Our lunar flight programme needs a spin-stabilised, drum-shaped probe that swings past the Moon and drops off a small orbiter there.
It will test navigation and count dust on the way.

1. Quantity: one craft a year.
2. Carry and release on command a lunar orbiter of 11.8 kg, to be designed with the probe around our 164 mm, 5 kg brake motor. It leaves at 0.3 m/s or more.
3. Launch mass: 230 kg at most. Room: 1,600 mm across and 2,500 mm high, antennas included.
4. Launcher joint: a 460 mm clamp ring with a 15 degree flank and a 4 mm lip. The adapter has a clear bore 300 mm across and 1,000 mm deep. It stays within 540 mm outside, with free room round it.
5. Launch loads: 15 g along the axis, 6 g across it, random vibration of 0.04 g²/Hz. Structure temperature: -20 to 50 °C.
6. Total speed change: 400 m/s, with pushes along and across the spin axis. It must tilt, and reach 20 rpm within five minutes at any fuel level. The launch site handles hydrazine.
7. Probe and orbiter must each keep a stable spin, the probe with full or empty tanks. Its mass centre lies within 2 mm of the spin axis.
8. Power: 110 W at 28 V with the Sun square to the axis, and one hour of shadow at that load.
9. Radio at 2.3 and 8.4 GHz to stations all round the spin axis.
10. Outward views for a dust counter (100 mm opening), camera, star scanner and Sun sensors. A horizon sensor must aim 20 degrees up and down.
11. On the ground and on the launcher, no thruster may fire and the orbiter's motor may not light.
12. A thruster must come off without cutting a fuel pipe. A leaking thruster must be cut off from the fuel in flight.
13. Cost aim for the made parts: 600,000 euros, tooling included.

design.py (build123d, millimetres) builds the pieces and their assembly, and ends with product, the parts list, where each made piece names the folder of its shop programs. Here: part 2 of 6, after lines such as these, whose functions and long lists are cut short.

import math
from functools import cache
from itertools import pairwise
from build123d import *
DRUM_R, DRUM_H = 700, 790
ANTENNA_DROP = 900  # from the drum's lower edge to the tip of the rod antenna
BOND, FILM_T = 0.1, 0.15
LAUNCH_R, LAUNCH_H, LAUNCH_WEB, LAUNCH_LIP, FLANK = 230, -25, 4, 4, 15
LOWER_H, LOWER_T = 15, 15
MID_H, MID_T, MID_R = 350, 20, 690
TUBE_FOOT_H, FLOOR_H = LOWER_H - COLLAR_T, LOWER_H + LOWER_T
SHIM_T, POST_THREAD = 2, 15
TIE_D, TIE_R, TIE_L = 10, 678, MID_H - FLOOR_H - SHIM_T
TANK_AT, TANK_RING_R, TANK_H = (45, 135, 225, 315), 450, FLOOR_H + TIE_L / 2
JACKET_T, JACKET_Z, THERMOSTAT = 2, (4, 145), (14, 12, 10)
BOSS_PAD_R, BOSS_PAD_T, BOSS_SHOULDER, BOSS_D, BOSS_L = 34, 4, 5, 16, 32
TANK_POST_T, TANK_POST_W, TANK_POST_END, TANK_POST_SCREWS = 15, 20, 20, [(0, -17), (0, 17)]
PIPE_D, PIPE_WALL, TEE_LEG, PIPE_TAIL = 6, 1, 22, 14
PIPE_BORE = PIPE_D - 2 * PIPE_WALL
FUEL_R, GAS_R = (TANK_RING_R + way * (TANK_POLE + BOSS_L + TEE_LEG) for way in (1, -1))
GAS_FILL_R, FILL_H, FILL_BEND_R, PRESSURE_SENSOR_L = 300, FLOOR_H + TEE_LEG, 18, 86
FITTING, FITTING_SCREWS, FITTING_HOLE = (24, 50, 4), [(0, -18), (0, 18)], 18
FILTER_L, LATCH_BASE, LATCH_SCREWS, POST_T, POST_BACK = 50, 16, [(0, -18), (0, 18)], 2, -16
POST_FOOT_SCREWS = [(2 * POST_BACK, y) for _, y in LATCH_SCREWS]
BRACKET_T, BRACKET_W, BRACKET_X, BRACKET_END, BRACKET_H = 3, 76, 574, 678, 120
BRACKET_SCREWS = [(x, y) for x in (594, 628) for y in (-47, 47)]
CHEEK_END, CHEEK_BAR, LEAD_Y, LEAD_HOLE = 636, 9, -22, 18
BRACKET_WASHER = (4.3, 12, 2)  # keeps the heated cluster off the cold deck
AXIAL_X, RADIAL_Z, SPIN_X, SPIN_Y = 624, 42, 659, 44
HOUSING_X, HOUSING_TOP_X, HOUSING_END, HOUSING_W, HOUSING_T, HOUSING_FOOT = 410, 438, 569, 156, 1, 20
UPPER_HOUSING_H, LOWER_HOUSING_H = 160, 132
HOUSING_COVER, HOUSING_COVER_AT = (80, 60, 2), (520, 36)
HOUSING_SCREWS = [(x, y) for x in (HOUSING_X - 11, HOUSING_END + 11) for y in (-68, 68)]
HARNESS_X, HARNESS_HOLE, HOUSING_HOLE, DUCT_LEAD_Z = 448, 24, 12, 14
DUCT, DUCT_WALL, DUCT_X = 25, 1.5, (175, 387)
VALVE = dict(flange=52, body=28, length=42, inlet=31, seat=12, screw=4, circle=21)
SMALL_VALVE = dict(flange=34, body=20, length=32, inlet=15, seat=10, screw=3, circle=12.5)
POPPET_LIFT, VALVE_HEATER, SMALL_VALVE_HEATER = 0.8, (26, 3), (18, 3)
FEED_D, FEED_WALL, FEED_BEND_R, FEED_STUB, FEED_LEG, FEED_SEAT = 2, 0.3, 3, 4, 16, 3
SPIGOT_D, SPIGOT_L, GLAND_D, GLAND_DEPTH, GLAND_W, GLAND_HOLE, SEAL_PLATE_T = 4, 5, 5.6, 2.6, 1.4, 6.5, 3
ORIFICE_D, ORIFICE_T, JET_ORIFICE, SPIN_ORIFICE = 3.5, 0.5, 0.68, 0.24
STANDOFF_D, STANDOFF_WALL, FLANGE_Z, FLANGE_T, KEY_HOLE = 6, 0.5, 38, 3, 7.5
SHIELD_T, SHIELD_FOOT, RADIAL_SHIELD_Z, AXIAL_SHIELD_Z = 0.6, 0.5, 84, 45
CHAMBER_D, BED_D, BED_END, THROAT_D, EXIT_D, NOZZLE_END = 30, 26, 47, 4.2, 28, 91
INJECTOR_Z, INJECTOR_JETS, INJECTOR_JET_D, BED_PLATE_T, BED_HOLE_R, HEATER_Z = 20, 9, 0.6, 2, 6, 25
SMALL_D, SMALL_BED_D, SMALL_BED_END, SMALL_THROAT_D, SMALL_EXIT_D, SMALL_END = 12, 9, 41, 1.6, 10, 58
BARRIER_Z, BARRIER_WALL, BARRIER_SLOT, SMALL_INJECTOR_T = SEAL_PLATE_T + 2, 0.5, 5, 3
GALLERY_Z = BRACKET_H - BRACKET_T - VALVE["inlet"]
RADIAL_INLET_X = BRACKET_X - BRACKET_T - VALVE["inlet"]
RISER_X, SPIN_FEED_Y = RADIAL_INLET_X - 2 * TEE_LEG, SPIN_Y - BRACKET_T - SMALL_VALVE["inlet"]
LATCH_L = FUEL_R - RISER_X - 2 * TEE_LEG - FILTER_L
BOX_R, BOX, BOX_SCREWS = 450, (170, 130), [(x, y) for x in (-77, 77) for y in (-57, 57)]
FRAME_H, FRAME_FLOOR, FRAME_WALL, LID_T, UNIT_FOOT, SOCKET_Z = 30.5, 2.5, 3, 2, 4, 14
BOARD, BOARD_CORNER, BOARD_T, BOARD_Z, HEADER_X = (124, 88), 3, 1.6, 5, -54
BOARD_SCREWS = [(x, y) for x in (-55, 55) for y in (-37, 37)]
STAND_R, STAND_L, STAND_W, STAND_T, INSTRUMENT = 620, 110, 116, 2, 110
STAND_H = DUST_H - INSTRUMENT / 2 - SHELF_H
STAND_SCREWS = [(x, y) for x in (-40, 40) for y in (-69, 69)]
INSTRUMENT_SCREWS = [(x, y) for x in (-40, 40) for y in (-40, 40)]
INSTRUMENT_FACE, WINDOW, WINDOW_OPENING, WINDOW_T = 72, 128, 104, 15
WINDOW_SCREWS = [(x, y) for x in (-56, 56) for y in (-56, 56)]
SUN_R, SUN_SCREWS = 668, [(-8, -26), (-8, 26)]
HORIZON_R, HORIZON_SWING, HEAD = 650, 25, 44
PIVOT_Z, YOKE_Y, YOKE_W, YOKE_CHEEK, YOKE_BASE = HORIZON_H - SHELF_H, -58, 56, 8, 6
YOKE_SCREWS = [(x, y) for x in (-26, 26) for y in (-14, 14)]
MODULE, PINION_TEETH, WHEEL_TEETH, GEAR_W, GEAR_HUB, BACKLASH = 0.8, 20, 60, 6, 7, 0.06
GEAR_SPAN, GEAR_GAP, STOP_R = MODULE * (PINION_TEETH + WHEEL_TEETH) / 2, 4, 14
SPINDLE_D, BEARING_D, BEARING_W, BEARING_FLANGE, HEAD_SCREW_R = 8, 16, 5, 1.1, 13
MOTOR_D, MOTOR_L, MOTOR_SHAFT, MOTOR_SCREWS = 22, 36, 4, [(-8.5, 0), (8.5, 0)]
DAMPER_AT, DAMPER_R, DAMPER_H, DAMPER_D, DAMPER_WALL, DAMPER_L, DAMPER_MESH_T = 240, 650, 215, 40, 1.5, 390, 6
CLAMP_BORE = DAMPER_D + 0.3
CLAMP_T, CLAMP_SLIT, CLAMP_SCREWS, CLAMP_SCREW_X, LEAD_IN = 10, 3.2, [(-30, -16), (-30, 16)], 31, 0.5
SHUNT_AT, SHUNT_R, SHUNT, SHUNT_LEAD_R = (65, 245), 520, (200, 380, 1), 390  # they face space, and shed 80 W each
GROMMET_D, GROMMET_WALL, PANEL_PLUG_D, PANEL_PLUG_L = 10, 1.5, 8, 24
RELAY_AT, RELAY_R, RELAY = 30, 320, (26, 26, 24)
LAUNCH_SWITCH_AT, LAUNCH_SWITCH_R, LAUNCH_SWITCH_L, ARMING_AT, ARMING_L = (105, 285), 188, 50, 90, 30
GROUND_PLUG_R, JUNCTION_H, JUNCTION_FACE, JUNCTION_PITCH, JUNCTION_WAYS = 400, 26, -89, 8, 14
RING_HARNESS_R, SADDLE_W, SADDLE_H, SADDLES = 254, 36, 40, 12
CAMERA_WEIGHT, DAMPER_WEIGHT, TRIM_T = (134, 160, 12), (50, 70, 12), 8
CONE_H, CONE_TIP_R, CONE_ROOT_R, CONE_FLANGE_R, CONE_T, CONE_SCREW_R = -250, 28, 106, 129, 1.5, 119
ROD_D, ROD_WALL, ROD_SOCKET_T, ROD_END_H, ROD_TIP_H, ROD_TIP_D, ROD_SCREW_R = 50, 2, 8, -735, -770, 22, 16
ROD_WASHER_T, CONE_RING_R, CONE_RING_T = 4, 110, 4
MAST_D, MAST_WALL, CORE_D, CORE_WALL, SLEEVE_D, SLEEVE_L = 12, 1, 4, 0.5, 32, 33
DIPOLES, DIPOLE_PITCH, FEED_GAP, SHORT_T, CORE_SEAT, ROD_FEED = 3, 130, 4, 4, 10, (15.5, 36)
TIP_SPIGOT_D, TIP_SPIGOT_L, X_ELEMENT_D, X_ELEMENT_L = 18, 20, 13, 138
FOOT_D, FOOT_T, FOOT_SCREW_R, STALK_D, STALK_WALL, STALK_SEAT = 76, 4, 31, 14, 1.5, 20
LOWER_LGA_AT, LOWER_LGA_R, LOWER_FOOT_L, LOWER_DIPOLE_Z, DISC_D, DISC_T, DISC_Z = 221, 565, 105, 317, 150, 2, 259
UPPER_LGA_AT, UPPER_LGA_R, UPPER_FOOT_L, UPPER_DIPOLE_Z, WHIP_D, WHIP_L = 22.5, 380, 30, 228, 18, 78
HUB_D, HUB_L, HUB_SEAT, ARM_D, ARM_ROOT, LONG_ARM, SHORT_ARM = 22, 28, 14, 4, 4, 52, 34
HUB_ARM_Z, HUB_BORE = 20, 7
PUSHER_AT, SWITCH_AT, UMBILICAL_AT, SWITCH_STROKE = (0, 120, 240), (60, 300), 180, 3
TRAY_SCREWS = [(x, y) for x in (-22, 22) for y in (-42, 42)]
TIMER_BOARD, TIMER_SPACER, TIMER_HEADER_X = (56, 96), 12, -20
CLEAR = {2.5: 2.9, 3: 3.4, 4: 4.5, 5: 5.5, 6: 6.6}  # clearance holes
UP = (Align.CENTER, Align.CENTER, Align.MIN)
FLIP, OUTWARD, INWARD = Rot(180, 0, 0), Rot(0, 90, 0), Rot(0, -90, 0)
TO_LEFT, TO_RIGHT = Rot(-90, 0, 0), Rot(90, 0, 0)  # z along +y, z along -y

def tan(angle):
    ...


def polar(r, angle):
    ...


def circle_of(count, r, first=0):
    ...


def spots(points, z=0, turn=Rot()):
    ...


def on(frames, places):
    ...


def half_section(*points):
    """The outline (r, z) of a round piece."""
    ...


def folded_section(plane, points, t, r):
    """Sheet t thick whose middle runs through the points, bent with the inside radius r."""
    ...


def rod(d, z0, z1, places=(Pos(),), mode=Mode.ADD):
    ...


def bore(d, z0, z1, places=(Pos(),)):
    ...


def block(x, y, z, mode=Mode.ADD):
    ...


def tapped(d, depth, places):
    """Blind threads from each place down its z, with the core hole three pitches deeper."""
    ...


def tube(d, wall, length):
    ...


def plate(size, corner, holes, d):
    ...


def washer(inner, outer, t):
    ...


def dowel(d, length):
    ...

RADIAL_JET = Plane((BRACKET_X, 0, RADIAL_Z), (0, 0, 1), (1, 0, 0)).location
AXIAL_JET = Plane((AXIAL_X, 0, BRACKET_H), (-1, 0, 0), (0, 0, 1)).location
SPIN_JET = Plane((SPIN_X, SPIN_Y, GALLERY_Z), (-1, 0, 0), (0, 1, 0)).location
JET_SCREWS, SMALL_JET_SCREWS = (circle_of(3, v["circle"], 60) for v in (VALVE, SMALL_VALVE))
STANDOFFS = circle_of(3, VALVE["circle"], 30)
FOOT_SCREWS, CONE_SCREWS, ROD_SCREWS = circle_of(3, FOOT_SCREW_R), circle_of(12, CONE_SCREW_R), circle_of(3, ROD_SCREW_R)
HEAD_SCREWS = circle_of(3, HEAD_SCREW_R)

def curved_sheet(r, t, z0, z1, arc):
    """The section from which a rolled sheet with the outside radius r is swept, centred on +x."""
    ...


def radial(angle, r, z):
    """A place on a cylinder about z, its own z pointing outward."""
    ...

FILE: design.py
@cache
def make_line_thermostat():
    """It is bonded on a pipe that runs along z."""
    with BuildPart() as thermostat:
        block((0, THERMOSTAT[0]), (-THERMOSTAT[1] / 2, THERMOSTAT[1] / 2), (-THERMOSTAT[2] / 2, THERMOSTAT[2] / 2))
        bore(PIPE_D + 0.1, -THERMOSTAT[2], THERMOSTAT[2])
    return thermostat.part


@cache
def make_post_shim():
    return plate((TANK_POST_T, 2 * TANK_POST_SCREWS[1][1] + 16, SHIM_T), 1, TANK_POST_SCREWS, CLEAR[5])


TANK_POST_HOLES = [Pos(x, side * TIE_L / 2, TANK_POST_T / 2) * turn for _, x in TANK_POST_SCREWS for side, turn in ((1, TO_LEFT), (-1, TO_RIGHT))]


@cache
def make_tank_post():
    """Stands between the lower deck and the equipment deck, with the tank's boss in its middle."""
    with BuildPart() as post:
        with BuildSketch() as outline:
            Rectangle(TANK_POST_W, TIE_L)
            with GridLocations(0, TIE_L - TANK_POST_END, 1, 2):
                Rectangle(2 * TANK_POST_SCREWS[1][1] + 16, TANK_POST_END)
            Circle(BOSS_D / 2 + 13)
            fillet(outline.vertices().filter_by(lambda v: abs(abs(v.X) - TANK_POST_W / 2) < 0.01 and abs(v.Y) < TIE_L / 2 - 1), 8)
            Circle(BOSS_D / 2, mode=Mode.SUBTRACT)
        extrude(amount=TANK_POST_T)
        tapped(5, POST_THREAD, TANK_POST_HOLES)
    return post.part


def pipe(first, angle, radius, last):
    """A pipe that starts along x and bends once toward y."""
    with BuildPart() as piece:
        with BuildLine() as path:
            lead = Line((0, 0), (first, 0))
            bend = JernArc(lead @ 1, (1, 0), radius, angle)
            Line(bend @ 1, bend @ 1 + (bend % 1) * last)
        with BuildSketch(Plane.YZ):
            Circle(PIPE_D / 2)
            Circle(PIPE_BORE / 2, mode=Mode.SUBTRACT)
        sweep(path=path.wire())
    return piece.part


def ring_run(r, angle):
    """The run of a ring pipe between two tees that stand that angle apart."""
    return PIPE_TAIL, angle, r - (TEE_LEG + PIPE_TAIL) / tan(angle / 2), PIPE_TAIL


FUEL_PIPE, GAS_PIPE, SHORT_GAS_PIPE = ring_run(FUEL_R, 45), ring_run(GAS_R, 90), ring_run(GAS_R, 45)
GAS_FILL_PIPE = (GAS_FILL_R - GAS_R - TEE_LEG - FILL_BEND_R, 90, FILL_BEND_R, TANK_H - FILL_H - FILL_BEND_R)
FUEL_FILL_L, SENSOR_PIPE_L = (TANK_H - TEE_LEG - h for h in (FILL_H, FLOOR_H + PRESSURE_SENSOR_L))
SPIN_PIPE = (PIPE_TAIL, 180, SPIN_FEED_Y / 2, SPIN_X - RISER_X + PIPE_TAIL)
UPPER_RISER_L, LOWER_RISER_L = (h + BRACKET_WASHER[2] + GALLERY_Z - 2 * TEE_LEG for h in (DRUM_H - TANK_H, TANK_H - LOWER_H))
AXIAL_PIPE_L = AXIAL_X - RADIAL_INLET_X - 2 * TEE_LEG


@cache
def make_fuel_pipe():
    return pipe(*FUEL_PIPE)


@cache
def make_gas_pipe():
    return pipe(*GAS_PIPE)


@cache
def make_short_gas_pipe():
    return pipe(*SHORT_GAS_PIPE)


@cache
def make_gas_fill_pipe():
    return pipe(*GAS_FILL_PIPE)


@cache
def make_fuel_fill_pipe():
    return tube(PIPE_D, PIPE_WALL, FUEL_FILL_L)


@cache
def make_sensor_pipe():
    return tube(PIPE_D, PIPE_WALL, SENSOR_PIPE_L)


@cache
def make_spin_pipe():
    return pipe(*SPIN_PIPE)


@cache
def make_upper_riser():
    return tube(PIPE_D, PIPE_WALL, UPPER_RISER_L)


@cache
def make_lower_riser():
    return tube(PIPE_D, PIPE_WALL, LOWER_RISER_L)


@cache
def make_axial_pipe():
    return tube(PIPE_D, PIPE_WALL, AXIAL_PIPE_L)


@cache
def make_pipe_bush():
    with BuildPart() as bush:
        revolve(half_section((3.2, -MID_T), (8.4, -MID_T), (8.9, 0.5 - MID_T), (8.9, 0), (11, 0), (11, 3), (3.2, 3)), Axis.Z)
    return bush.part


@cache
def make_tee():
    """Butt-weld tee: the run lies along x, the branch along z."""
    with BuildPart() as tee:
        Box(9, 9, 9)
        for d, mode in ((PIPE_D, Mode.ADD), (PIPE_BORE, Mode.SUBTRACT)):
            rod(d, -TEE_LEG, TEE_LEG, [OUTWARD], mode)
            rod(d, 0, TEE_LEG, mode=mode)
    return tee.part


@cache
def make_filter():
    with BuildPart() as piece:
        revolve(half_section((2, 0), (3, 0), (3, 10), (11, 14), (11, FILTER_L - 14), (3, FILTER_L - 10), (3, FILTER_L), (2, FILTER_L)), Axis.Z)
    return piece.part


@cache
def make_latch_valve():
    with BuildPart() as valve:
        block((-18, 18), (-25, 25), (-LATCH_BASE, 8 - LATCH_BASE))
        block((-18, 18), (-13, 13), (8 - LATCH_BASE, 12))
        rod(32, 12, 52)
        rod(PIPE_D, -LATCH_L / 2, LATCH_L / 2, [OUTWARD])
        bore(PIPE_BORE, -LATCH_L / 2, LATCH_L / 2, [OUTWARD])
        bore(4, -LATCH_BASE, 8 - LATCH_BASE, spots(LATCH_SCREWS))
    return valve.part


POST_H = TANK_H - LATCH_BASE - FLOOR_H


@cache
def make_valve_post():
    low, high = POST_T / 2, POST_H - POST_T / 2
    with BuildPart() as post:
        extrude(folded_section(Plane.XZ, [(2 * POST_BACK - 10, low), (POST_BACK, low), (POST_BACK, high), (10, high)], POST_T, POST_T), 26, both=True)
        bore(CLEAR[4], 0, POST_H, spots(LATCH_SCREWS + POST_FOOT_SCREWS))
    return post.part


def fitting_flange(t=FITTING[2], hole=CLEAR[4]):
    """Adds the two-screw flange that the small bought fittings have in common."""
    Box(*FITTING[:2], t, align=UP)
    bore(hole, 0, t, spots(FITTING_SCREWS))


@cache
def make_fill_valve():
    with BuildPart() as valve:
        fitting_flange()
        rod(PIPE_D, LOWER_H - FILL_H, 0)
        with BuildSketch(Plane.XY.offset(FITTING[2])):
            RegularPolygon(8.5, 6, major_radius=False)
        extrude(amount=10)
        rod(13, 14, 36)
        bore(PIPE_BORE, LOWER_H - FILL_H, 10)
    return valve.part


@cache
def make_pressure_gauge():
    with BuildPart() as gauge:
        fitting_flange()
        revolve(half_section((0, 0), (12, 0), (12, 60), (PIPE_D / 2, 64), (PIPE_D / 2, PRESSURE_SENSOR_L), (0, PRESSURE_SENSOR_L)), Axis.Z)
        rod(10, 0, 20, [Pos(0, 0, 30) * INWARD])
        bore(PIPE_BORE, 56, PRESSURE_SENSOR_L)
    return gauge.part


# ---------------------------------------------------------------- thrusters

BRACKET_PORT = Pos(BRACKET_X - BRACKET_T, LEAD_Y, GALLERY_Z) * INWARD


@cache
def make_cluster_bracket():
    t, half = BRACKET_T, BRACKET_W / 2
    wall, shelf = BRACKET_X - t / 2, BRACKET_H - t / 2
    with BuildPart() as bracket:
        extrude(folded_section(Plane.XZ, [(BRACKET_END, t / 2), (wall, t / 2), (wall, shelf), (BRACKET_END, shelf)], t, t), half, both=True)
        with BuildSketch():
            with Locations(((BRACKET_SCREWS[0][0] + BRACKET_SCREWS[-1][0]) / 2, 0)):
                RectangleRounded(54, 112, 5)
        extrude(amount=t)
        extrude(folded_section(Plane.YZ.offset(SPIN_X), [(half - 5, shelf), (SPIN_Y - t / 2, shelf), (SPIN_Y - t / 2, GALLERY_Z - 19)], t, t),
                BRACKET_END - SPIN_X, both=True)
        with BuildSketch(Plane.XY.offset(BRACKET_H)):
            Polygon((CHEEK_END + 4, -half), (BRACKET_END, -half), (BRACKET_END, half / 2), align=None)
        extrude(amount=-t, mode=Mode.SUBTRACT)
        bore(CLEAR[4], 0, t, spots(BRACKET_SCREWS))
        bore(CLEAR[4], -t, 0, on([RADIAL_JET, AXIAL_JET], spots(JET_SCREWS)))
        bore(GLAND_HOLE, -t, 0, [RADIAL_JET, AXIAL_JET, SPIN_JET])
        bore(CLEAR[3], -t, 0, on([SPIN_JET], spots(SMALL_JET_SCREWS)))
        bore(10, -t, 0, [Pos(BRACKET_X, y, GALLERY_Z) * OUTWARD for y in (0, SPIN_FEED_Y)])
        bore(LEAD_HOLE, -t, 0, [BRACKET_PORT])
    return bracket.part


@cache
def make_bracket_cheek():
    """Closes the bracket's side against sway; x and y are the cluster's x and z."""
    low, high, corner = BRACKET_T + 0.2, BRACKET_H - BRACKET_T - 0.2, BRACKET_T + 0.5
    window = (high - low - 3 * CHEEK_BAR) / 2
    with BuildPart() as cheek:
        with BuildSketch():
            Polygon((BRACKET_X, low + corner), (BRACKET_X + corner, low), (CHEEK_END, low), (CHEEK_END, high),
                    (BRACKET_X + corner, high), (BRACKET_X, high - corner), align=None)
            with Locations(((BRACKET_X + CHEEK_END) / 2, BRACKET_H / 2)), GridLocations(0, window + CHEEK_BAR, 1, 2):
                RectangleRounded(CHEEK_END - BRACKET_X - 2 * CHEEK_BAR, window, 5, mode=Mode.SUBTRACT)
        extrude(amount=BRACKET_T)
    return cheek.part


HOUSING_LEAN = math.degrees(math.atan2(HOUSING_TOP_X - HOUSING_X, UPPER_HOUSING_H - HOUSING_T))
HOUSING_PORT = Pos(HOUSING_X, 0, HOUSING_T / 2) * Rot(0, HOUSING_LEAN, 0) * Pos(-HOUSING_T / 2, 0, DUCT_LEAD_Z - HOUSING_T / 2) * INWARD


def housing_line(height):
    t = HOUSING_T / 2
    return [(HOUSING_X - HOUSING_FOOT, t), (HOUSING_X, t), (HOUSING_TOP_X, height - t), (HOUSING_END - t, height - t),
            (HOUSING_END - t, t), (HOUSING_END + HOUSING_FOOT, t)]


def housing(height, ports=()):
    with BuildPart() as hood:
        extrude(folded_section(Plane.XZ, housing_line(height), HOUSING_T, 2), HOUSING_W / 2, both=True)
        block((HOUSING_END - 5, DRUM_R), (-BRACKET_W / 2 - 2, BRACKET_W / 2 + 2), (-1, BRACKET_WASHER[2] + BRACKET_H + 2), Mode.SUBTRACT)
        block((HOUSING_END - 5, DRUM_R), (-58, 58), (-1, BRACKET_WASHER[2] + 8), Mode.SUBTRACT)
        bore(CLEAR[4], 0, HOUSING_T, spots(HOUSING_SCREWS))
        for port in ports:
            bore(HOUSING_HOLE, -3, 1, [port])
    return hood.part


def housing_side(height):
    with BuildPart() as side:
        with BuildSketch() as outline:
            Polygon((HOUSING_X - 0.5, 0.5), (HOUSING_END, 0.5), (HOUSING_END, height), (HOUSING_TOP_X - 0.5, height), align=None)
            fillet(outline.vertices(), 3)
        extrude(amount=HOUSING_T)
    return side.part


@cache
def make_upper_housing():
    return housing(UPPER_HOUSING_H, [HOUSING_PORT])


@cache
def make_lower_housing():
    return housing(LOWER_HOUSING_H)


@cache
def make_upper_housing_side():
    return housing_side(UPPER_HOUSING_H)


@cache
def make_lower_housing_side():
    return housing_side(LOWER_HOUSING_H)


@cache
def make_housing_cover():
    with BuildPart() as cover:
        with BuildSketch():
            RectangleRounded(*HOUSING_COVER[:2], 6)
        extrude(amount=HOUSING_COVER[2])
    return cover.part


@cache
def make_cable_duct():
    with BuildPart() as duct:
        with BuildSketch():
            Rectangle(DUCT, DUCT)
            Rectangle(DUCT - 2 * DUCT_WALL, DUCT - 2 * DUCT_WALL, mode=Mode.SUBTRACT)
        extrude(amount=DUCT_X[1] - DUCT_X[0])
    return duct.part


def valve_body(v):
    """Solenoid valve: it bears on z = 0, and its inlet points along x."""
    inlet = [Pos(0, 0, -v["inlet"]) * OUTWARD]
    with BuildPart() as valve:
        rod(v["flange"], -7, 0)
        rod(v["body"], -v["length"], -7)
        rod(PIPE_D, 0, TEE_LEG, inlet)
        rod(8, 0, v["body"] / 2 + 4, [Pos(0, 0, 7 - v["length"]) * TO_LEFT])
        bore(v["screw"], -7, 0, spots(circle_of(3, v["circle"], 60)))
        bore(GLAND_D, -GLAND_DEPTH, 0)
        revolve(half_section((0, 0), (GLAND_D / 2 + 0.3, 0), (GLAND_D / 2, -0.8), (0, -0.8)), Axis.Z, mode=Mode.SUBTRACT)
        bore(SPIGOT_D + 0.1, -SPIGOT_L - 1, 0)
        bore(2.5, -v["seat"], 0)
        bore(8, 4 - v["length"], -v["seat"])
        bore(PIPE_BORE, 0, TEE_LEG, inlet)
    return valve.part


def poppet(v):
    with BuildPart() as piece:
        with BuildSketch(Plane.XY.offset(-v["seat"])):
            Circle(3.96)
            Rectangle(6, 6, mode=Mode.INTERSECT)
        extrude(amount=v["seat"] + 4 + POPPET_LIFT - v["length"])
    return piece.part


@cache
def make_jet_valve():
    return valve_body(VALVE)


@cache
def make_jet_poppet():
    return poppet(VALVE)


@cache
def make_spin_valve():
    return valve_body(SMALL_VALVE)


@cache
def make_spin_poppet():
    return poppet(SMALL_VALVE)


def heater_disc(d, t):
    with BuildPart() as disc:
        rod(d, 0, t)
    return disc.part


@cache
def make_valve_heater():
    return heater_disc(*VALVE_HEATER)


@cache
def make_small_valve_heater():
    return heater_disc(*SMALL_VALVE_HEATER)


@cache
def make_feed_tube():
    """The loop takes up the 0.3 mm by which the hot chamber grows against its standoffs, and keeps the heat from the valve."""
    r, height = FEED_BEND_R, 2 * FEED_STUB + 4 * FEED_BEND_R
    with BuildPart() as piece:
        with BuildLine(Plane.XZ) as path:
            Line((0, 0), (0, FEED_STUB))
            JernArc((0, FEED_STUB), (0, 1), r, -90)
            Line((r, FEED_STUB + r), (r + FEED_LEG, FEED_STUB + r))
            JernArc((r + FEED_LEG, FEED_STUB + r), (1, 0), r, 180)
            Line((r + FEED_LEG, FEED_STUB + 3 * r), (r, FEED_STUB + 3 * r))
            JernArc((r, FEED_STUB + 3 * r), (-1, 0), r, -90)
            Line((0, height - FEED_STUB), (0, height))
        with BuildSketch():
            Circle(FEED_D / 2)
            Circle(FEED_D / 2 - FEED_WALL, mode=Mode.SUBTRACT)
        sweep(path=path.wire())
    return piece.part


FEED_BORE, FEED_SOCKET_R = FEED_D - 2 * FEED_WALL, FEED_D / 2 + 0.05
HUB_END, SPIGOT_END = GLAND_W - GLAND_DEPTH - BRACKET_T, -SPIGOT_L - BRACKET_T


def seal_plate_outline(v):
    hub, spigot, floor = GLAND_D / 2 - 0.04, SPIGOT_D / 2, SEAL_PLATE_T - FEED_SEAT
    return [(FEED_BORE / 2, SPIGOT_END), (spigot - 0.2, SPIGOT_END), (spigot, SPIGOT_END + 0.5), (spigot, HUB_END), (hub, HUB_END), (hub, 0),
            (v["flange"] / 2, 0), (v["flange"] / 2, SEAL_PLATE_T), (FEED_SOCKET_R, SEAL_PLATE_T), (FEED_SOCKET_R, floor),
            (FEED_BORE / 2, floor - (FEED_SOCKET_R - FEED_BORE / 2) / tan(59))]


def seal_plate(v, standoffs=()):
    """Its spigot carries the O-ring, and its hub enters the valve's bore and shuts the gland on the dry side, so that a thruster
    comes out with its seal and leaves the welded valve in place."""
    with BuildPart() as disc:
        revolve(half_section(*seal_plate_outline(v)), Axis.Z)
        bore(CLEAR[v["screw"]], 0, SEAL_PLATE_T, spots(circle_of(3, v["circle"], 60)))
        if standoffs:
            bore(STANDOFF_D + 0.1, 0, SEAL_PLATE_T, spots(standoffs))
    return disc.part


@cache
def make_jet_seal_plate():
    return seal_plate(VALVE, STANDOFFS)


@cache
def make_spin_seal_plate():
    return seal_plate(SMALL_VALVE)


@cache
def make_orifice(d):
    return washer(d, ORIFICE_D, ORIFICE_T)


@cache
def make_standoff():
    return tube(STANDOFF_D, STANDOFF_WALL, FLANGE_Z + FLANGE_T - SHIELD_FOOT)  # three pass 0.012 W/K: 9 W from a chamber at 850 C


SHIELD_R = VALVE["flange"] / 2 + SHIELD_T


def heat_shield(end):
    """A gilt sleeve round the chamber, crimped on the seal plate's rim. Its seam is welded, and the heater's lead passes the hole opposite."""
    arc = 360 - math.degrees(0.2 / SHIELD_R)
    with BuildPart() as sleeve:
        revolve(curved_sheet(SHIELD_R, SHIELD_T, SHIELD_FOOT, end, arc), Axis.Z, arc)
        bore(6, -3, 1, [radial(0, SHIELD_R, HEATER_Z + 5)])
    return sleeve.part


@cache
def make_radial_shield():
    return heat_shield(RADIAL_SHIELD_Z)


@cache
def make_axial_shield():
    return heat_shield(AXIAL_SHIELD_Z)


THROAT_Z, BELL_D, SMALL_THROAT_Z, SMALL_BELL_D, FLANGE_R = 55, 10, 44.5, 6, 25.5
CHAMBER_OUTSIDE = [(CHAMBER_D / 2, INJECTOR_Z), (CHAMBER_D / 2, FLANGE_Z), (FLANGE_R, FLANGE_Z),
                   (FLANGE_R, FLANGE_Z + FLANGE_T), (CHAMBER_D / 2, FLANGE_Z + FLANGE_T), (CHAMBER_D / 2, BED_END + 1.5),
                   (5.5, THROAT_Z - 0.5), (5.5, THROAT_Z + 2), (EXIT_D / 2 + 1.5, NOZZLE_END - 1), (EXIT_D / 2 + 1.5, NOZZLE_END)]
CHAMBER_INSIDE = [(EXIT_D / 2, NOZZLE_END), (BELL_D / 2, THROAT_Z + (BELL_D - THROAT_D) / 2 / tan(30)), (THROAT_D / 2, THROAT_Z),
                  (THROAT_D / 2, BED_END + (BED_D - 2 - THROAT_D) / 2 / tan(59)), (BED_D / 2 - 1, BED_END), (BED_D / 2, BED_END),
                  (BED_D / 2, INJECTOR_Z)]
INJECTOR = [(FEED_SOCKET_R, INJECTOR_Z - FEED_SEAT), (CHAMBER_D / 2, INJECTOR_Z - FEED_SEAT),
            (CHAMBER_D / 2, INJECTOR_Z), (BED_D / 2 - 0.1, INJECTOR_Z), (BED_D / 2 - 0.1, INJECTOR_Z + 0.5), (6, INJECTOR_Z + 0.5),
            (6 - 5.5 * tan(30), INJECTOR_Z + 6), (0, INJECTOR_Z + 6), (0, INJECTOR_Z + 3.4 + FEED_SOCKET_R / tan(59)), (FEED_SOCKET_R, INJECTOR_Z + 3.4)]
SMALL_BED_Z = INJECTOR_Z + SMALL_INJECTOR_T
SMALL_OUTSIDE = [(SMALL_D / 2, SMALL_BED_Z), (SMALL_D / 2, SMALL_BED_END), (3.5, SMALL_THROAT_Z - 0.5), (3.5, SMALL_THROAT_Z + 1.5),
                 (SMALL_D / 2, SMALL_END - 1), (SMALL_D / 2, SMALL_END)]
SMALL_INSIDE = [(SMALL_EXIT_D / 2, SMALL_END), (SMALL_BELL_D / 2, SMALL_THROAT_Z + (SMALL_BELL_D - SMALL_THROAT_D) / 2 / tan(30)),
                (SMALL_THROAT_D / 2, SMALL_THROAT_Z), (SMALL_THROAT_D / 2, SMALL_BED_END + (SMALL_BED_D - SMALL_THROAT_D) / 2 / tan(59)),
                (SMALL_BED_D / 2, SMALL_BED_END), (SMALL_BED_D / 2, SMALL_BED_Z)]
SMALL_INJECTOR = [(FEED_SOCKET_R, INJECTOR_Z - FEED_SEAT), (2.5, INJECTOR_Z - FEED_SEAT), (2.5, INJECTOR_Z), (SMALL_D / 2, INJECTOR_Z),
                  (SMALL_D / 2, SMALL_BED_Z), (SMALL_BED_D / 2 - 0.1, SMALL_BED_Z), (SMALL_BED_D / 2 - 0.1, SMALL_BED_Z + 1),
                  (0.5, SMALL_BED_Z + 1), (0.5, INJECTOR_Z + 0.5 + (FEED_SOCKET_R - 0.5) / tan(59)), (FEED_SOCKET_R, INJECTOR_Z + 0.5)]
HEAT_BARRIER = [(SMALL_D / 2 - BARRIER_WALL, SEAL_PLATE_T), (SMALL_VALVE["flange"] / 2, SEAL_PLATE_T), (SMALL_VALVE["flange"] / 2, BARRIER_Z),
                (SMALL_D / 2, BARRIER_Z), (SMALL_D / 2, INJECTOR_Z), (SMALL_D / 2 - BARRIER_WALL, INJECTOR_Z)]
BED_HOLES = circle_of(6, BED_HOLE_R)
INJECTOR_HOLES = [Pos(0, 0, INJECTOR_Z + 1.3) * Rot(0, 0, 360 * k / INJECTOR_JETS) * Rot(0, 60, 0) for k in range(INJECTOR_JETS)]
BARRIER_HOLES = [radial(90 * k, SMALL_D / 2, z) for k in (1, 2, 3) for z in (9.5, 15.5)]


@cache
def make_chamber():
    with BuildPart() as chamber:
        revolve(half_section(*CHAMBER_OUTSIDE, *CHAMBER_INSIDE), Axis.Z)
        bore(STANDOFF_D + 0.1, FLANGE_Z, FLANGE_Z + FLANGE_T, spots(STANDOFFS))
        bore(KEY_HOLE, FLANGE_Z, FLANGE_Z + FLANGE_T, spots(JET_SCREWS))  # the screws pass here to the cool seal plate
    return chamber.part


@cache
def make_injector():
    with BuildPart() as injector:
        revolve(half_section(*INJECTOR), Axis.Z)
        bore(INJECTOR_JET_D, 0.6, 6, INJECTOR_HOLES)
    return injector.part


@cache
def make_bed_plate():
    with BuildPart() as bed:
        rod(BED_D - 0.3, 0, BED_PLATE_T)
        bore(3, 0, BED_PLATE_T, spots(BED_HOLES))
    return bed.part


@cache
def make_catalyst():
    with BuildPart() as bed:
        rod(BED_D - 0.1, INJECTOR_Z + 0.5, BED_END - BED_PLATE_T)
        bore(15, INJECTOR_Z, INJECTOR_Z + 7.5)
        bore(1.5, INJECTOR_Z, BED_END, spots(circle_of(6, BED_HOLE_R, 30)))
        bore(2 * BED_HOLE_R + 4, BED_END - BED_PLATE_T - 2, BED_END)
    return bed.part


def heater(d, wall):
    with BuildPart() as band:
        rod(d + 2 * wall, 0, 10)
        rod(5, 0, d / 2 + wall + 4, [Pos(0, 0, 5) * OUTWARD])
        bore(d + 0.1, 0, 10)
    return band.part


@cache
def make_bed_heater():
    return heater(CHAMBER_D, 1.6)


@cache
def make_small_heater():
    return heater(SMALL_D, 2.5)


@cache
def make_small_chamber():
    with BuildPart() as chamber:
        revolve(half_section(*SMALL_OUTSIDE, *SMALL_INSIDE), Axis.Z)
    return chamber.part


@cache
def make_small_injector():
    with BuildPart() as injector:
        revolve(half_section(*SMALL_INJECTOR), Axis.Z)
    return injector.part


@cache
def make_small_catalyst():
    length = SMALL_BED_END - SMALL_BED_Z - 1
    with BuildPart() as bed:
        rod(SMALL_BED_D - 0.1, 0, length)
        bore(6.5, 0, 1.2)
        bore(0.6, 0, length, spots(circle_of(6, 2.2)))
    return bed.part


@cache
def make_heat_barrier():
    with BuildPart() as barrier:
        revolve(half_section(*HEAT_BARRIER), Axis.Z)
        bore(CLEAR[3], 0, BARRIER_Z, spots(SMALL_JET_SCREWS))
        bore(4, -2, 1, BARRIER_HOLES)
        block((0, SMALL_D), (-BARRIER_SLOT / 2, BARRIER_SLOT / 2), (BARRIER_Z, INJECTOR_Z), Mode.SUBTRACT)
    return barrier.part


# ---------------------------------------------------------------- electronics

@cache
def make_board_frame():
    length, width = BOX
    with BuildPart() as frame:
        with BuildSketch():
            RectangleRounded(length, width, 8)
        extrude(amount=FRAME_H)
        with BuildSketch(Plane.XY.offset(FRAME_FLOOR)) as room:
            Rectangle(length - 2 * FRAME_WALL, width - 32)
            Rectangle(length - 32, width - 2 * FRAME_WALL)
            fillet(room.vertices(), 6)
        extrude(amount=FRAME_H, mode=Mode.SUBTRACT)
        rod(7.5, FRAME_FLOOR, BOARD_Z, spots(BOARD_SCREWS))
        bore(3, 0, BOARD_Z, spots(BOARD_SCREWS))
        bore(CLEAR[4], 0, FRAME_H, spots(BOX_SCREWS))
        bore(16.5, -FRAME_WALL - 1, 0, [Pos(-length / 2, 0, SOCKET_Z) * INWARD])
    return frame.part


@cache
def make_frame_lid():
    return plate((*BOX, LID_T), 8, BOX_SCREWS, CLEAR[4])


@cache
def make_processor_board():
    return plate((*BOARD, BOARD_T), BOARD_CORNER, BOARD_SCREWS, 3.2)


@cache
def make_driver_board():
    return plate((*BOARD, BOARD_T), BOARD_CORNER, BOARD_SCREWS, 3.2)


@cache
def make_power_board():
    return plate((*BOARD, BOARD_T), BOARD_CORNER, BOARD_SCREWS, 3.2)


@cache
def make_outlet_board():
    return plate((*BOARD, BOARD_T), BOARD_CORNER, BOARD_SCREWS, 3.2)


@cache
def make_junction_box():
    """Every lead has a sealed way of its own in the face toward the spin axis; bussed terminals join like cores."""
    half = JUNCTION_PITCH * JUNCTION_WAYS / 2
    with BuildPart() as box:
        add(plate((*BOX, JUNCTION_H), 8, BOX_SCREWS, CLEAR[4]))
        block((JUNCTION_FACE, -BOX[0] / 2), (-half, half), (1, JUNCTION_H - 1))
    return box.part


@cache
def make_timer_board():
    return plate((*TIMER_BOARD, BOARD_T), BOARD_CORNER, TRAY_SCREWS, 3.2)


PLUG_L = 26


@cache
def make_connector():
    with BuildPart() as connector:
        rod(16, -8, 0)
        with BuildSketch():
            RegularPolygon(9.5, 6, major_radius=False)
        extrude(amount=4)
        revolve(half_section((0, 4), (9, 4), (9, 16), (8, 18), (8, PLUG_L), (0, PLUG_L)), Axis.Z)
    return connector.part


UNIT_L, UNIT_PLUG_Z, COAX_Y = 136, 24, 36


def boxed_unit(height, ribs=0, coax=0):
    """A bought unit on the common foot, with its plug facing the spin axis."""
    with BuildPart() as unit:
        with BuildSketch():
            RectangleRounded(*BOX, 8)
        extrude(amount=UNIT_FOOT)
        with BuildSketch():
            RectangleRounded(UNIT_L, BOX[1] - 6, 5)
        extrude(amount=height)
        if ribs:
            with Locations((0, 0, height)), GridLocations(UNIT_L / ribs, 0, ribs, 1):
                Box(3, BOX[1] - 20, 4, align=UP)
        rod(18, 0, PLUG_L, [Pos(-UNIT_L / 2, 0, UNIT_PLUG_Z) * INWARD])
        for side in (1, -1)[:coax]:
            rod(8, 0, 14, [Pos(-UNIT_L / 2, side * COAX_Y, UNIT_PLUG_Z + 20) * INWARD])
        bore(CLEAR[4], 0, UNIT_FOOT, spots(BOX_SCREWS))
    return unit.part


@cache
def make_battery():
    return boxed_unit(120, ribs=11)

@cache
def make_receiver():
    return boxed_unit(100, coax=2)


@cache
def make_s_band_transmitter():
    return boxed_unit(110, ribs=8, coax=2)


@cache
def make_x_band_transmitter():
    return boxed_unit(125, ribs=8, coax=1)


@cache
def make_recorder():
    return boxed_unit(90)


@cache
def make_shunt_resistor():
    with BuildPart() as resistor:
        Box(*SHUNT, align=UP)
        block((-SHUNT[0] / 2, 14 - SHUNT[0] / 2), (-10, 10), (0, 16))
    return resistor.part


@cache
def make_grommet(d, length):
    with BuildPart() as grommet:
        rod(d, -length, 0)
        rod(d + 4, 0, 2)
        bore(d - 2 * GROMMET_WALL, -length, 2)
    return grommet.part


@cache
def make_arming_relay():
    with BuildPart() as relay:
        Box(*RELAY, align=UP)
    return relay.part


@cache
def make_arming_plug():
    with BuildPart() as plug:
        fitting_flange()
        rod(FITTING_HOLE - 2, -ARMING_L, 0)
        rod(19, 0, 24)
    return plug.part


@cache
def make_launch_switch():
    with BuildPart() as switch:
        fitting_flange(6, 4)
        rod(16, 0, LAUNCH_SWITCH_L)
        rod(4, -LAUNCH_WEB - SWITCH_STROKE, 0)
    return switch.part


@cache
def make_harness_saddle():
    with BuildPart() as saddle:
        block((-SADDLE_W / 2 - 2, SADDLE_W / 2 + 2), (-6, 6), (0, SADDLE_H + 4))
        block((-SADDLE_W / 2, SADDLE_W / 2), (-6, 6), (2, SADDLE_H + 2), Mode.SUBTRACT)
    return saddle.part


# ---------------------------------------------------------------- sensors

@cache
def make_instrument_stand():
    t, side, foot = STAND_T / 2, STAND_W / 2 - STAND_T / 2, STAND_SCREWS[-1][1] + 10
    with BuildPart() as stand:
        extrude(folded_section(Plane.YZ, [(-foot, t), (-side, t), (-side, STAND_H - t), (side, STAND_H - t), (side, t), (foot, t)],
                               STAND_T, STAND_T), STAND_L / 2, both=True)
        bore(CLEAR[4], 0, STAND_H, spots(STAND_SCREWS + INSTRUMENT_SCREWS))
    return stand.part


FACE = Pos(INSTRUMENT_FACE, 0, INSTRUMENT / 2) * OUTWARD


def instrument_case(length, flange):
    """Adds the case that the three large instruments have in common."""
    half = INSTRUMENT / 2
    block((-60, length), (-half, half), (0, INSTRUMENT))
    rod(14, 0, 16, [Pos(-60, 0, 25) * INWARD])
    bore(4, 0, 8, spots(INSTRUMENT_SCREWS))
    if flange:
        block((INSTRUMENT_FACE - 6, INSTRUMENT_FACE), (-WINDOW / 2 + 2, WINDOW / 2 - 2), (half - WINDOW / 2 + 2, half + WINDOW / 2 - 2))
        bore(3, -6, 0, on([FACE], spots(WINDOW_SCREWS)))


@cache
def make_dust_counter():
    with BuildPart() as counter:
        instrument_case(INSTRUMENT_FACE, True)
        with BuildSketch(Plane(FACE)):
            Rectangle(100, 92)
        extrude(amount=-26, mode=Mode.SUBTRACT)
        with BuildSketch(Plane(FACE).offset(-4)):  # entrance grid over the gold target
            with GridLocations(12.5, 0, 7, 1):
                Rectangle(1, 100)
            with GridLocations(0, 12.5, 1, 7):
                Rectangle(104, 1)
        extrude(amount=-1)
    return counter.part


@cache
def make_star_scanner():
    with BuildPart() as scanner:
        instrument_case(INSTRUMENT_FACE, True)
        for k in range(4):  # steps of the light baffle
            bore(92 - 10 * k, -12 * (k + 1), 0, [FACE])
    return scanner.part


@cache
def make_camera():
    with BuildPart() as camera:
        instrument_case(40, False)
        rod(80, 40 - INSTRUMENT_FACE, 0, [FACE])
        for k in range(3):
            bore(74 - 12 * k, -8 * (k + 1), 0, [FACE])
    return camera.part


@cache
def make_window_frame():
    with BuildPart() as frame:
        with BuildSketch():
            RectangleRounded(WINDOW, WINDOW, 10)
            RectangleRounded(WINDOW_OPENING, WINDOW_OPENING, 8, mode=Mode.SUBTRACT)
        extrude(amount=WINDOW_T)
        bore(CLEAR[3], 0, WINDOW_T, spots(WINDOW_SCREWS))
    return frame.part


@cache
def make_sun_sensor():
    with BuildPart() as sensor:
        block((-30, 15), (-32, 32), (0, UNIT_FOOT))
        block((-30, 26), (-20, 20), (0, 52))
        block((22, 26), (-1.5, 1.5), (8, 44), Mode.SUBTRACT)
        rod(10, 0, 12, [Pos(-30, 0, 25) * INWARD])
        bore(CLEAR[4], 0, UNIT_FOOT, spots(SUN_SCREWS))
    return sensor.part


# The horizon sensor's shafts lie along -y. On them, z counts from the outer face of the yoke's gear side.
SPINDLE = Pos(0, -YOKE_W / 2, PIVOT_Z) * TO_RIGHT
MOTOR = Pos(0, 0, -GEAR_SPAN) * SPINDLE
PINION = MOTOR * Rot(0, 0, 180 / PINION_TEETH)
HEAD_FACE_Z, GEAR_END = YOKE_Y - YOKE_W / 2 + HEAD / 2, GEAR_GAP + GEAR_W + GEAR_HUB
SET_SCREW_Z, BEARING_SEAT, STOP_SEAT = GEAR_END - GEAR_HUB / 2, BEARING_D + 0.02, 2.98
# The inner rings are pressed on k5 journals. The outer rings are bonded in seats that still clear them when the yoke shrinks at -20 C.
JOURNAL_R, SHANK_R, SHANK_Z = (SPINDLE_D + 0.005) / 2, SPINDLE_D / 2 - 0.1, (BEARING_W - YOKE_W, -BEARING_W - 1)


@cache
def make_sensor_yoke():
    with BuildPart() as yoke:
        with BuildSketch():
            RectangleRounded(64, YOKE_W, 4)
        extrude(amount=YOKE_BASE)
        for side in (1, -1):
            block((-17, 17), (side * YOKE_W / 2, side * (YOKE_W / 2 - YOKE_CHEEK)), (YOKE_BASE, PIVOT_Z + 14))
        bore(CLEAR[4], 0, YOKE_BASE, spots(YOKE_SCREWS))
        bore(BEARING_SEAT, -YOKE_W, 0, [SPINDLE])
        bore(STOP_SEAT, -YOKE_CHEEK, 0, [SPINDLE * Pos(0, -STOP_R)])
        bore(10, -YOKE_CHEEK, 0, [MOTOR])
        bore(CLEAR[2.5], -YOKE_CHEEK, 0, on([MOTOR], spots(MOTOR_SCREWS)))
        bore(MOTOR_D + 1, -YOKE_W, YOKE_CHEEK - YOKE_W, [MOTOR])
    return yoke.part


SHOULDER_D = 10.4  # bears on the inner ring alone
SENSOR_SPINDLE = [(0, HEAD_FACE_Z), (18, HEAD_FACE_Z), (18, HEAD_FACE_Z + 4), (SHOULDER_D / 2, HEAD_FACE_Z + 4),
                  (SHOULDER_D / 2, -YOKE_W - BEARING_FLANGE), (JOURNAL_R, -YOKE_W - BEARING_FLANGE), (JOURNAL_R, SHANK_Z[0]), (SHANK_R, SHANK_Z[0] + 1),
                  (SHANK_R, SHANK_Z[1] - 1), (JOURNAL_R, SHANK_Z[1]), (JOURNAL_R, GEAR_END - 0.5),
                  (SPINDLE_D / 2 - 0.5, GEAR_END), (0, GEAR_END)]


@cache
def make_sensor_spindle():
    with BuildPart() as spindle:
        revolve(half_section(*SENSOR_SPINDLE), Axis.Z)
        block((SPINDLE_D / 2 - 0.5, SPINDLE_D), (-5, 5), (GEAR_END - GEAR_HUB, GEAR_END), Mode.SUBTRACT)
        bore(CLEAR[3], HEAD_FACE_Z, HEAD_FACE_Z + 4, spots(HEAD_SCREWS))
    return spindle.part


@cache
def make_horizon_head():
    """Infrared telescope; it looks along x and bears on the spindle's flange at z = 0."""
    view = [Pos(0, 0, -HEAD / 2) * OUTWARD]
    with BuildPart() as head:
        block((-28, 22), (-HEAD / 2, HEAD / 2), (-HEAD, 0))
        rod(40, 22, 38, view)
        bore(35, 28, 38, view)
        rod(8, -34, -28, view)
        bore(3, -8, 0, spots(HEAD_SCREWS))
    return head.part


@cache
def make_bearing_outer():
    with BuildPart() as ring:
        rod(BEARING_D, BEARING_FLANGE - BEARING_W, 0)
        rod(BEARING_D + 2, 0, BEARING_FLANGE)
        bore(10.7, -BEARING_W, BEARING_W)
    return ring.part


@cache
def make_bearing_inner():
    with BuildPart() as ring:
        rod(10.6, BEARING_FLANGE - BEARING_W, BEARING_FLANGE)
        bore(SPINDLE_D, -BEARING_W, BEARING_W)
    return ring.part


def involute_teeth(teeth):
    """The outline of a 20 degree spur gear with one tooth on +x."""
    pitch = MODULE * teeth / 2
    base, root, tip = pitch * math.cos(math.radians(20)), pitch - 1.25 * MODULE, pitch + MODULE

    def half_angle(r):
        roll = math.acos(min(base / r, 1))
        return 90 / teeth + math.degrees(tan(20) - math.radians(20) - math.tan(roll) + roll - BACKLASH / 2 / pitch)

    radii = [root + (tip - root) * k / 4 for k in range(5)]
    with BuildSketch() as outline:
        with BuildLine():
            for k in range(teeth):
                mid = 360 * k / teeth
                rising, falling = ([polar(r, mid + side * half_angle(r)) for r in radii] for side in (-1, 1))
                Spline(*rising)
                Line(rising[-1], falling[-1])
                Spline(*reversed(falling))
                Line(falling[0], polar(root, mid + 360 / teeth - half_angle(root)))
        make_face()
    return outline.sketch


WHEEL_HUB_D, PINION_HUB_D = 18, 12


@cache
def make_sensor_wheel():
    with BuildPart() as wheel:
        extrude(Pos(0, 0, GEAR_GAP) * involute_teeth(WHEEL_TEETH), GEAR_W, dir=(0, 0, 1))
        rod(SHOULDER_D, BEARING_FLANGE, GEAR_GAP)
        rod(WHEEL_HUB_D, GEAR_GAP + GEAR_W, GEAR_END)
        bore(SPINDLE_D + 0.03, 0, GEAR_END)
        bore(3, 0, WHEEL_HUB_D, [Pos(0, 0, SET_SCREW_Z) * OUTWARD])
        with BuildSketch():  # the stop pin ends the swing in this slot
            SlotArc(CenterArc((0, 0), STOP_R, -92 - HORIZON_SWING, 2 * HORIZON_SWING + 4, mode=Mode.PRIVATE), 3.6)
        extrude(amount=GEAR_END, mode=Mode.SUBTRACT)
    return wheel.part


@cache
def make_sensor_pinion():
    with BuildPart() as pinion:
        extrude(Pos(0, 0, GEAR_GAP) * involute_teeth(PINION_TEETH), GEAR_W, dir=(0, 0, 1))
        rod(PINION_HUB_D, GEAR_GAP + GEAR_W, GEAR_END)
        bore(MOTOR_SHAFT + 0.02, 0, GEAR_END)
        bore(3, 0, PINION_HUB_D, [Pos(0, 0, SET_SCREW_Z) * OUTWARD])
    return pinion.part


@cache
def make_stepper():
    with BuildPart() as motor:
        rod(MOTOR_D, -YOKE_CHEEK - MOTOR_L, -YOKE_CHEEK)
        rod(9.95, -YOKE_CHEEK, 2 - YOKE_CHEEK)
        bore(MOTOR_SHAFT + 0.06, -YOKE_CHEEK - 10, 0)
        bore(2.5, -YOKE_CHEEK - 5, -YOKE_CHEEK, spots(MOTOR_SCREWS))
    return motor.part


@cache
def make_stepper_shaft():
    with BuildPart() as shaft:
        rod(MOTOR_SHAFT, -YOKE_CHEEK - 10, GEAR_END)
        block((MOTOR_SHAFT / 2 - 0.5, MOTOR_SHAFT), (-3, 3), (GEAR_GAP + GEAR_W, GEAR_END), Mode.SUBTRACT)
    return shaft.part


GAUGE_SEATS = [Pos(0, 0, 40), Pos(-15, 0, 22) * INWARD, Pos(0, 15, 22) * TO_LEFT]


@cache
def make_accelerometer_block():
    with BuildPart() as cube:
        with BuildSketch():
            RectangleRounded(64, YOKE_W, 4)
        extrude(amount=YOKE_BASE)
        block((-15, 15), (-15, 15), (YOKE_BASE, 40))
        bore(CLEAR[4], 0, YOKE_BASE, spots(YOKE_SCREWS))
        tapped(5, 8, GAUGE_SEATS)
    return cube.part


@cache
def make_accelerometer():
    with BuildPart() as gauge:
        rod(5, -6, 0)
        with BuildSketch():
            RegularPolygon(11, 6, major_radius=False)
        extrude(amount=5)
        rod(20, 5, 22)
    return gauge.part


# ---------------------------------------------------------------- nutation damper and balance weights

DAMPER_BORE_R = DAMPER_D / 2 - DAMPER_WALL


@cache
def make_damper_tube():
    return tube(DAMPER_D, DAMPER_WALL, DAMPER_L)


DAMPER_CAP = [(0, -3), (DAMPER_BORE_R - 0.7, -3), (DAMPER_BORE_R - 0.2, -2.5), (DAMPER_BORE_R - 0.2, 0), (DAMPER_D / 2 - 0.6, 0),
              (DAMPER_D / 2 - 0.6, 1.5), (DAMPER_D / 2 - 1.1, 2), (0, 2)]  # the weld lies within the tube's diameter


@cache
def make_damper_cap():
    with BuildPart() as cap:
        revolve(half_section(*DAMPER_CAP), Axis.Z)
        bore(5, -3, 2)
    return cap.part


DAMPER_BAY = (DAMPER_L - 6 - DAMPER_MESH_T) / 2


@cache
def make_damper_mesh():
    return dowel(2 * DAMPER_BORE_R - 0.2, DAMPER_MESH_T)


@cache
def make_damper_liquid():
    """The spin lays it along the outer wall, and a wobble
    drives it to and fro through the mesh."""
    return dowel(2 * DAMPER_BORE_R - 0.1, DAMPER_BAY)


@cache
def make_damper_clamp():
    with BuildPart() as clamp:
        with BuildSketch() as outline:
            Polygon((-37, -24), (14, -24), (26, -10), (37, -10), (37, 10), (26, 10), (14, 24), (-37, 24), align=None)
            fillet(outline.vertices().filter_by(lambda v: v.X < 30), 6)
            Circle(CLAMP_BORE / 2, mode=Mode.SUBTRACT)
            Rectangle(40, CLAMP_SLIT, align=(Align.MIN, Align.CENTER), mode=Mode.SUBTRACT)
        extrude(amount=CLAMP_T)
        chamfer(clamp.faces().sort_by(Axis.Z)[-1].edges().filter_by(GeomType.CIRCLE).filter_by(lambda e: e.radius > 10), LEAD_IN)
        bore(CLEAR[4], 0, CLAMP_T, spots(CLAMP_SCREWS))
        bore(CLEAR[4], 0, 12, [Pos(CLAMP_SCREW_X, 0, CLAMP_T / 2) * TO_LEFT])
        bore(4, 0, 12, [Pos(CLAMP_SCREW_X, 0, CLAMP_T / 2) * TO_RIGHT])
    return clamp.part


@cache
def make_camera_counterweight():
    return plate(CAMERA_WEIGHT, 8, STAND_SCREWS, CLEAR[4])


DAMPER_WEIGHT_SCREWS = [(DAMPER_WEIGHT[0] / 2 - 8, y) for _, y in CLAMP_SCREWS]


@cache
def make_damper_counterweight():
    return plate(DAMPER_WEIGHT, 8, DAMPER_WEIGHT_SCREWS, CLEAR[4])


@cache
def make_trim_weight():
    with BuildPart() as weight:
        rod(FOOT_D, 0, TRIM_T)
        bore(CLEAR[4], 0, TRIM_T, spots(FOOT_SCREWS))
    return weight.part


# ---------------------------------------------------------------- antennas
# The rod's mast and core are a 55 ohm air line, shorted at the lower end. At each wavelength of 2.3 GHz the mast has a gap, which
# feeds two quarter-wave sleeves back to back: three dipoles in phase. The X-band lead runs inside the core to the element in the tip.

CONE_L = LAUNCH_H - CONE_H
CONE_LINE = [(MAST_D / 2 + 2, CONE_T / 2), (CONE_TIP_R, CONE_T / 2), (CONE_ROOT_R, CONE_L - CONE_T / 2), (CONE_FLANGE_R, CONE_L - CONE_T / 2)]
CONE_BEND_R = 4


@cache
def make_antenna_cone():
    with BuildPart() as cone:
        revolve(folded_section(Plane.XZ, CONE_LINE, CONE_T, CONE_BEND_R), Axis.Z)
        bore(CLEAR[4], CONE_L - CONE_T, CONE_L, spots(CONE_SCREWS))
        bore(CLEAR[4], 0, CONE_T, spots(ROD_SCREWS))
    return cone.part


@cache
def make_cone_ring():
    """Clamps the cone's thin flange in to its bend."""
    with BuildPart() as ring:
        add(washer(2 * CONE_RING_R, 2 * CONE_FLANGE_R, CONE_RING_T))
        bore(CLEAR[4], 0, CONE_RING_T, spots(CONE_SCREWS))
    return ring.part


ROD_BORE_R, MAST_SEAT_R = ROD_D / 2 - ROD_WALL - BOND, MAST_D / 2 + 0.05
ROD_SOCKET = [(MAST_SEAT_R, -28), (ROD_BORE_R - 1, -28), (ROD_BORE_R, -27), (ROD_BORE_R, -ROD_SOCKET_T), (ROD_D / 2, -ROD_SOCKET_T),
              (ROD_D / 2, 0), (MAST_D / 2 + 1.8, 0), (MAST_D / 2 + 1.8, 3), (MAST_SEAT_R, 3)]
CAP_FOOT, TIP_SEAT_R = ROD_TIP_H - ROD_END_H, TIP_SPIGOT_D / 2 + 0.05
ROD_CAP = [(TIP_SEAT_R, CAP_FOOT), (ROD_TIP_D / 2 + 1, CAP_FOOT), (ROD_D / 2 + 3, -18), (ROD_D / 2 + 3, 0), (ROD_BORE_R, 0), (ROD_BORE_R, 17),
           (ROD_BORE_R - 1, 18), (MAST_SEAT_R, 18), (MAST_SEAT_R, CAP_FOOT + TIP_SPIGOT_L + 1), (TIP_SEAT_R, CAP_FOOT + TIP_SPIGOT_L + 1)]
ROD_TIP_L = ANTENNA_DROP + ROD_TIP_H
TIP_END, X_ELEMENT_Z = ROD_TIP_L + TIP_SPIGOT_L, ROD_TIP_L + TIP_SPIGOT_L - X_ELEMENT_L
ROD_TIP = [(0, 0), (ROD_TIP_D / 2 + 1, 0), (ROD_TIP_D / 2 + 2, 1), (ROD_TIP_D / 2 + 2, 9), (ROD_TIP_D / 2, 12), (ROD_TIP_D / 2, ROD_TIP_L),
           (TIP_SPIGOT_D / 2, ROD_TIP_L), (TIP_SPIGOT_D / 2, TIP_END - 1), (TIP_SPIGOT_D / 2 - 1, TIP_END), (X_ELEMENT_D / 2, TIP_END),
           (X_ELEMENT_D / 2, X_ELEMENT_Z), (0, X_ELEMENT_Z)]
RADOME_L, MAST_L = CONE_H - ROD_SOCKET_T - ROD_END_H, CONE_H - ROD_END_H
# The two SMA sockets stand at different heights, so that each plug's nut, 9.2 across its corners, turns beside a lead of 3.6.
SMA_D, SMA_L, FEED_STEM_D, FEED_STEM_L = 6.4, 8, 3.6, 24
FEED_SOCKETS = [Pos(0, 4, ROD_FEED[1]), Pos(0, -4, ROD_FEED[1] + FEED_STEM_L)]
GAPS_H = [ROD_END_H + DIPOLE_PITCH * (k + 1) - FEED_GAP for k in range(DIPOLES)]


@cache
def make_rod_socket():
    with BuildPart() as socket:
        revolve(half_section(*ROD_SOCKET), Axis.Z)
        tapped(4, 12, spots(ROD_SCREWS))
    return socket.part


@cache
def make_rod_washer():
    """Clamps the cone's thin floor out to its wall."""
    with BuildPart() as disc:
        add(washer(MAST_D + 4.5, ROD_D - 1, ROD_WASHER_T))
        bore(CLEAR[4], 0, ROD_WASHER_T, spots(ROD_SCREWS))
    return disc.part


@cache
def make_radome():
    return tube(ROD_D, ROD_WALL, RADOME_L)


@cache
def make_rod_mast():
    return tube(MAST_D, MAST_WALL, DIPOLE_PITCH - FEED_GAP)


@cache
def make_mast_head():
    return tube(MAST_D, MAST_WALL, MAST_L - DIPOLES * DIPOLE_PITCH)


@cache
def make_mast_core():
    return tube(CORE_D, CORE_WALL, MAST_L + CORE_SEAT)


@cache
def make_mast_short():
    return washer(CORE_D + 0.1, MAST_D - 2 * MAST_WALL - 0.1, SHORT_T)


@cache
def make_gap_spacer():
    """Keeps the gap, and centres core and mast in the radome."""
    return washer(CORE_D + 0.1, 2 * ROD_BORE_R, FEED_GAP)


@cache
def make_rod_feed():
    d, height = ROD_FEED
    with BuildPart() as feed:
        rod(MAST_D, 0, 12)
        rod(d, 12, height)
        bore(CORE_D + 0.1, 0, CORE_SEAT)
        rod(FEED_STEM_D, -FEED_STEM_L, 0, FEED_SOCKETS[1:])
        rod(SMA_D, 0, SMA_L, FEED_SOCKETS)
    return feed.part


@cache
def make_x_band_element():
    return dowel(X_ELEMENT_D - 0.1, X_ELEMENT_L)


@cache
def make_dipole_sleeve():
    with BuildPart() as sleeve:  # a quarter wave at 2.3 GHz
        revolve(half_section((MAST_SEAT_R, 0), (SLEEVE_D / 2, 0), (SLEEVE_D / 2, SLEEVE_L), (SLEEVE_D / 2 - 1.5, SLEEVE_L),
                             (SLEEVE_D / 2 - 1.5, 4), (MAST_SEAT_R, 4)), Axis.Z)
    return sleeve.part


@cache
def make_rod_cap():
    with BuildPart() as cap:
        revolve(half_section(*ROD_CAP), Axis.Z)
    return cap.part


@cache
def make_rod_tip():
    with BuildPart() as tip:
        revolve(half_section(*ROD_TIP), Axis.Z)
    return tip.part


def foot_outline(length):
    seat = STALK_D / 2 + 0.05
    return [(5, 0), (FOOT_D / 2, 0), (FOOT_D / 2, FOOT_T), (12 + length / 9, FOOT_T), (seat + 2, length), (seat, length),
            (seat, length - STALK_SEAT), (5, length - STALK_SEAT)]


def antenna_foot(length):
    with BuildPart() as foot:
        revolve(half_section(*foot_outline(length)), Axis.Z)
        bore(CLEAR[4], 0, FOOT_T, spots(FOOT_SCREWS))
    return foot.part


LOWER_STALK_L, UPPER_STALK_L = (z - HUB_ARM_Z + HUB_SEAT - foot + STALK_SEAT
                                for z, foot in ((LOWER_DIPOLE_Z, LOWER_FOOT_L), (UPPER_DIPOLE_Z, UPPER_FOOT_L)))


@cache
def make_lower_foot():
    return antenna_foot(LOWER_FOOT_L)


@cache
def make_upper_foot():
    return antenna_foot(UPPER_FOOT_L)


@cache
def make_lower_stalk():
    return tube(STALK_D, STALK_WALL, LOWER_STALK_L)


@cache
def make_upper_stalk():
    return tube(STALK_D, STALK_WALL, UPPER_STALK_L)


@cache
def make_reflector():
    return washer(STALK_D + 0.2, DISC_D, DISC_T)


DIPOLE_HUB = [(STALK_D / 2 + 0.05, 0), (HUB_D / 2 - 1, 0), (HUB_D / 2, 1), (HUB_D / 2, HUB_L - 1), (HUB_D / 2 - 1, HUB_L), (HUB_BORE / 2, HUB_L),
              (HUB_BORE / 2, HUB_SEAT), (STALK_D / 2 + 0.05, HUB_SEAT)]
HUB_ARMS = [radial(45 + 90 * k, ARM_ROOT, HUB_ARM_Z) for k in range(4)]
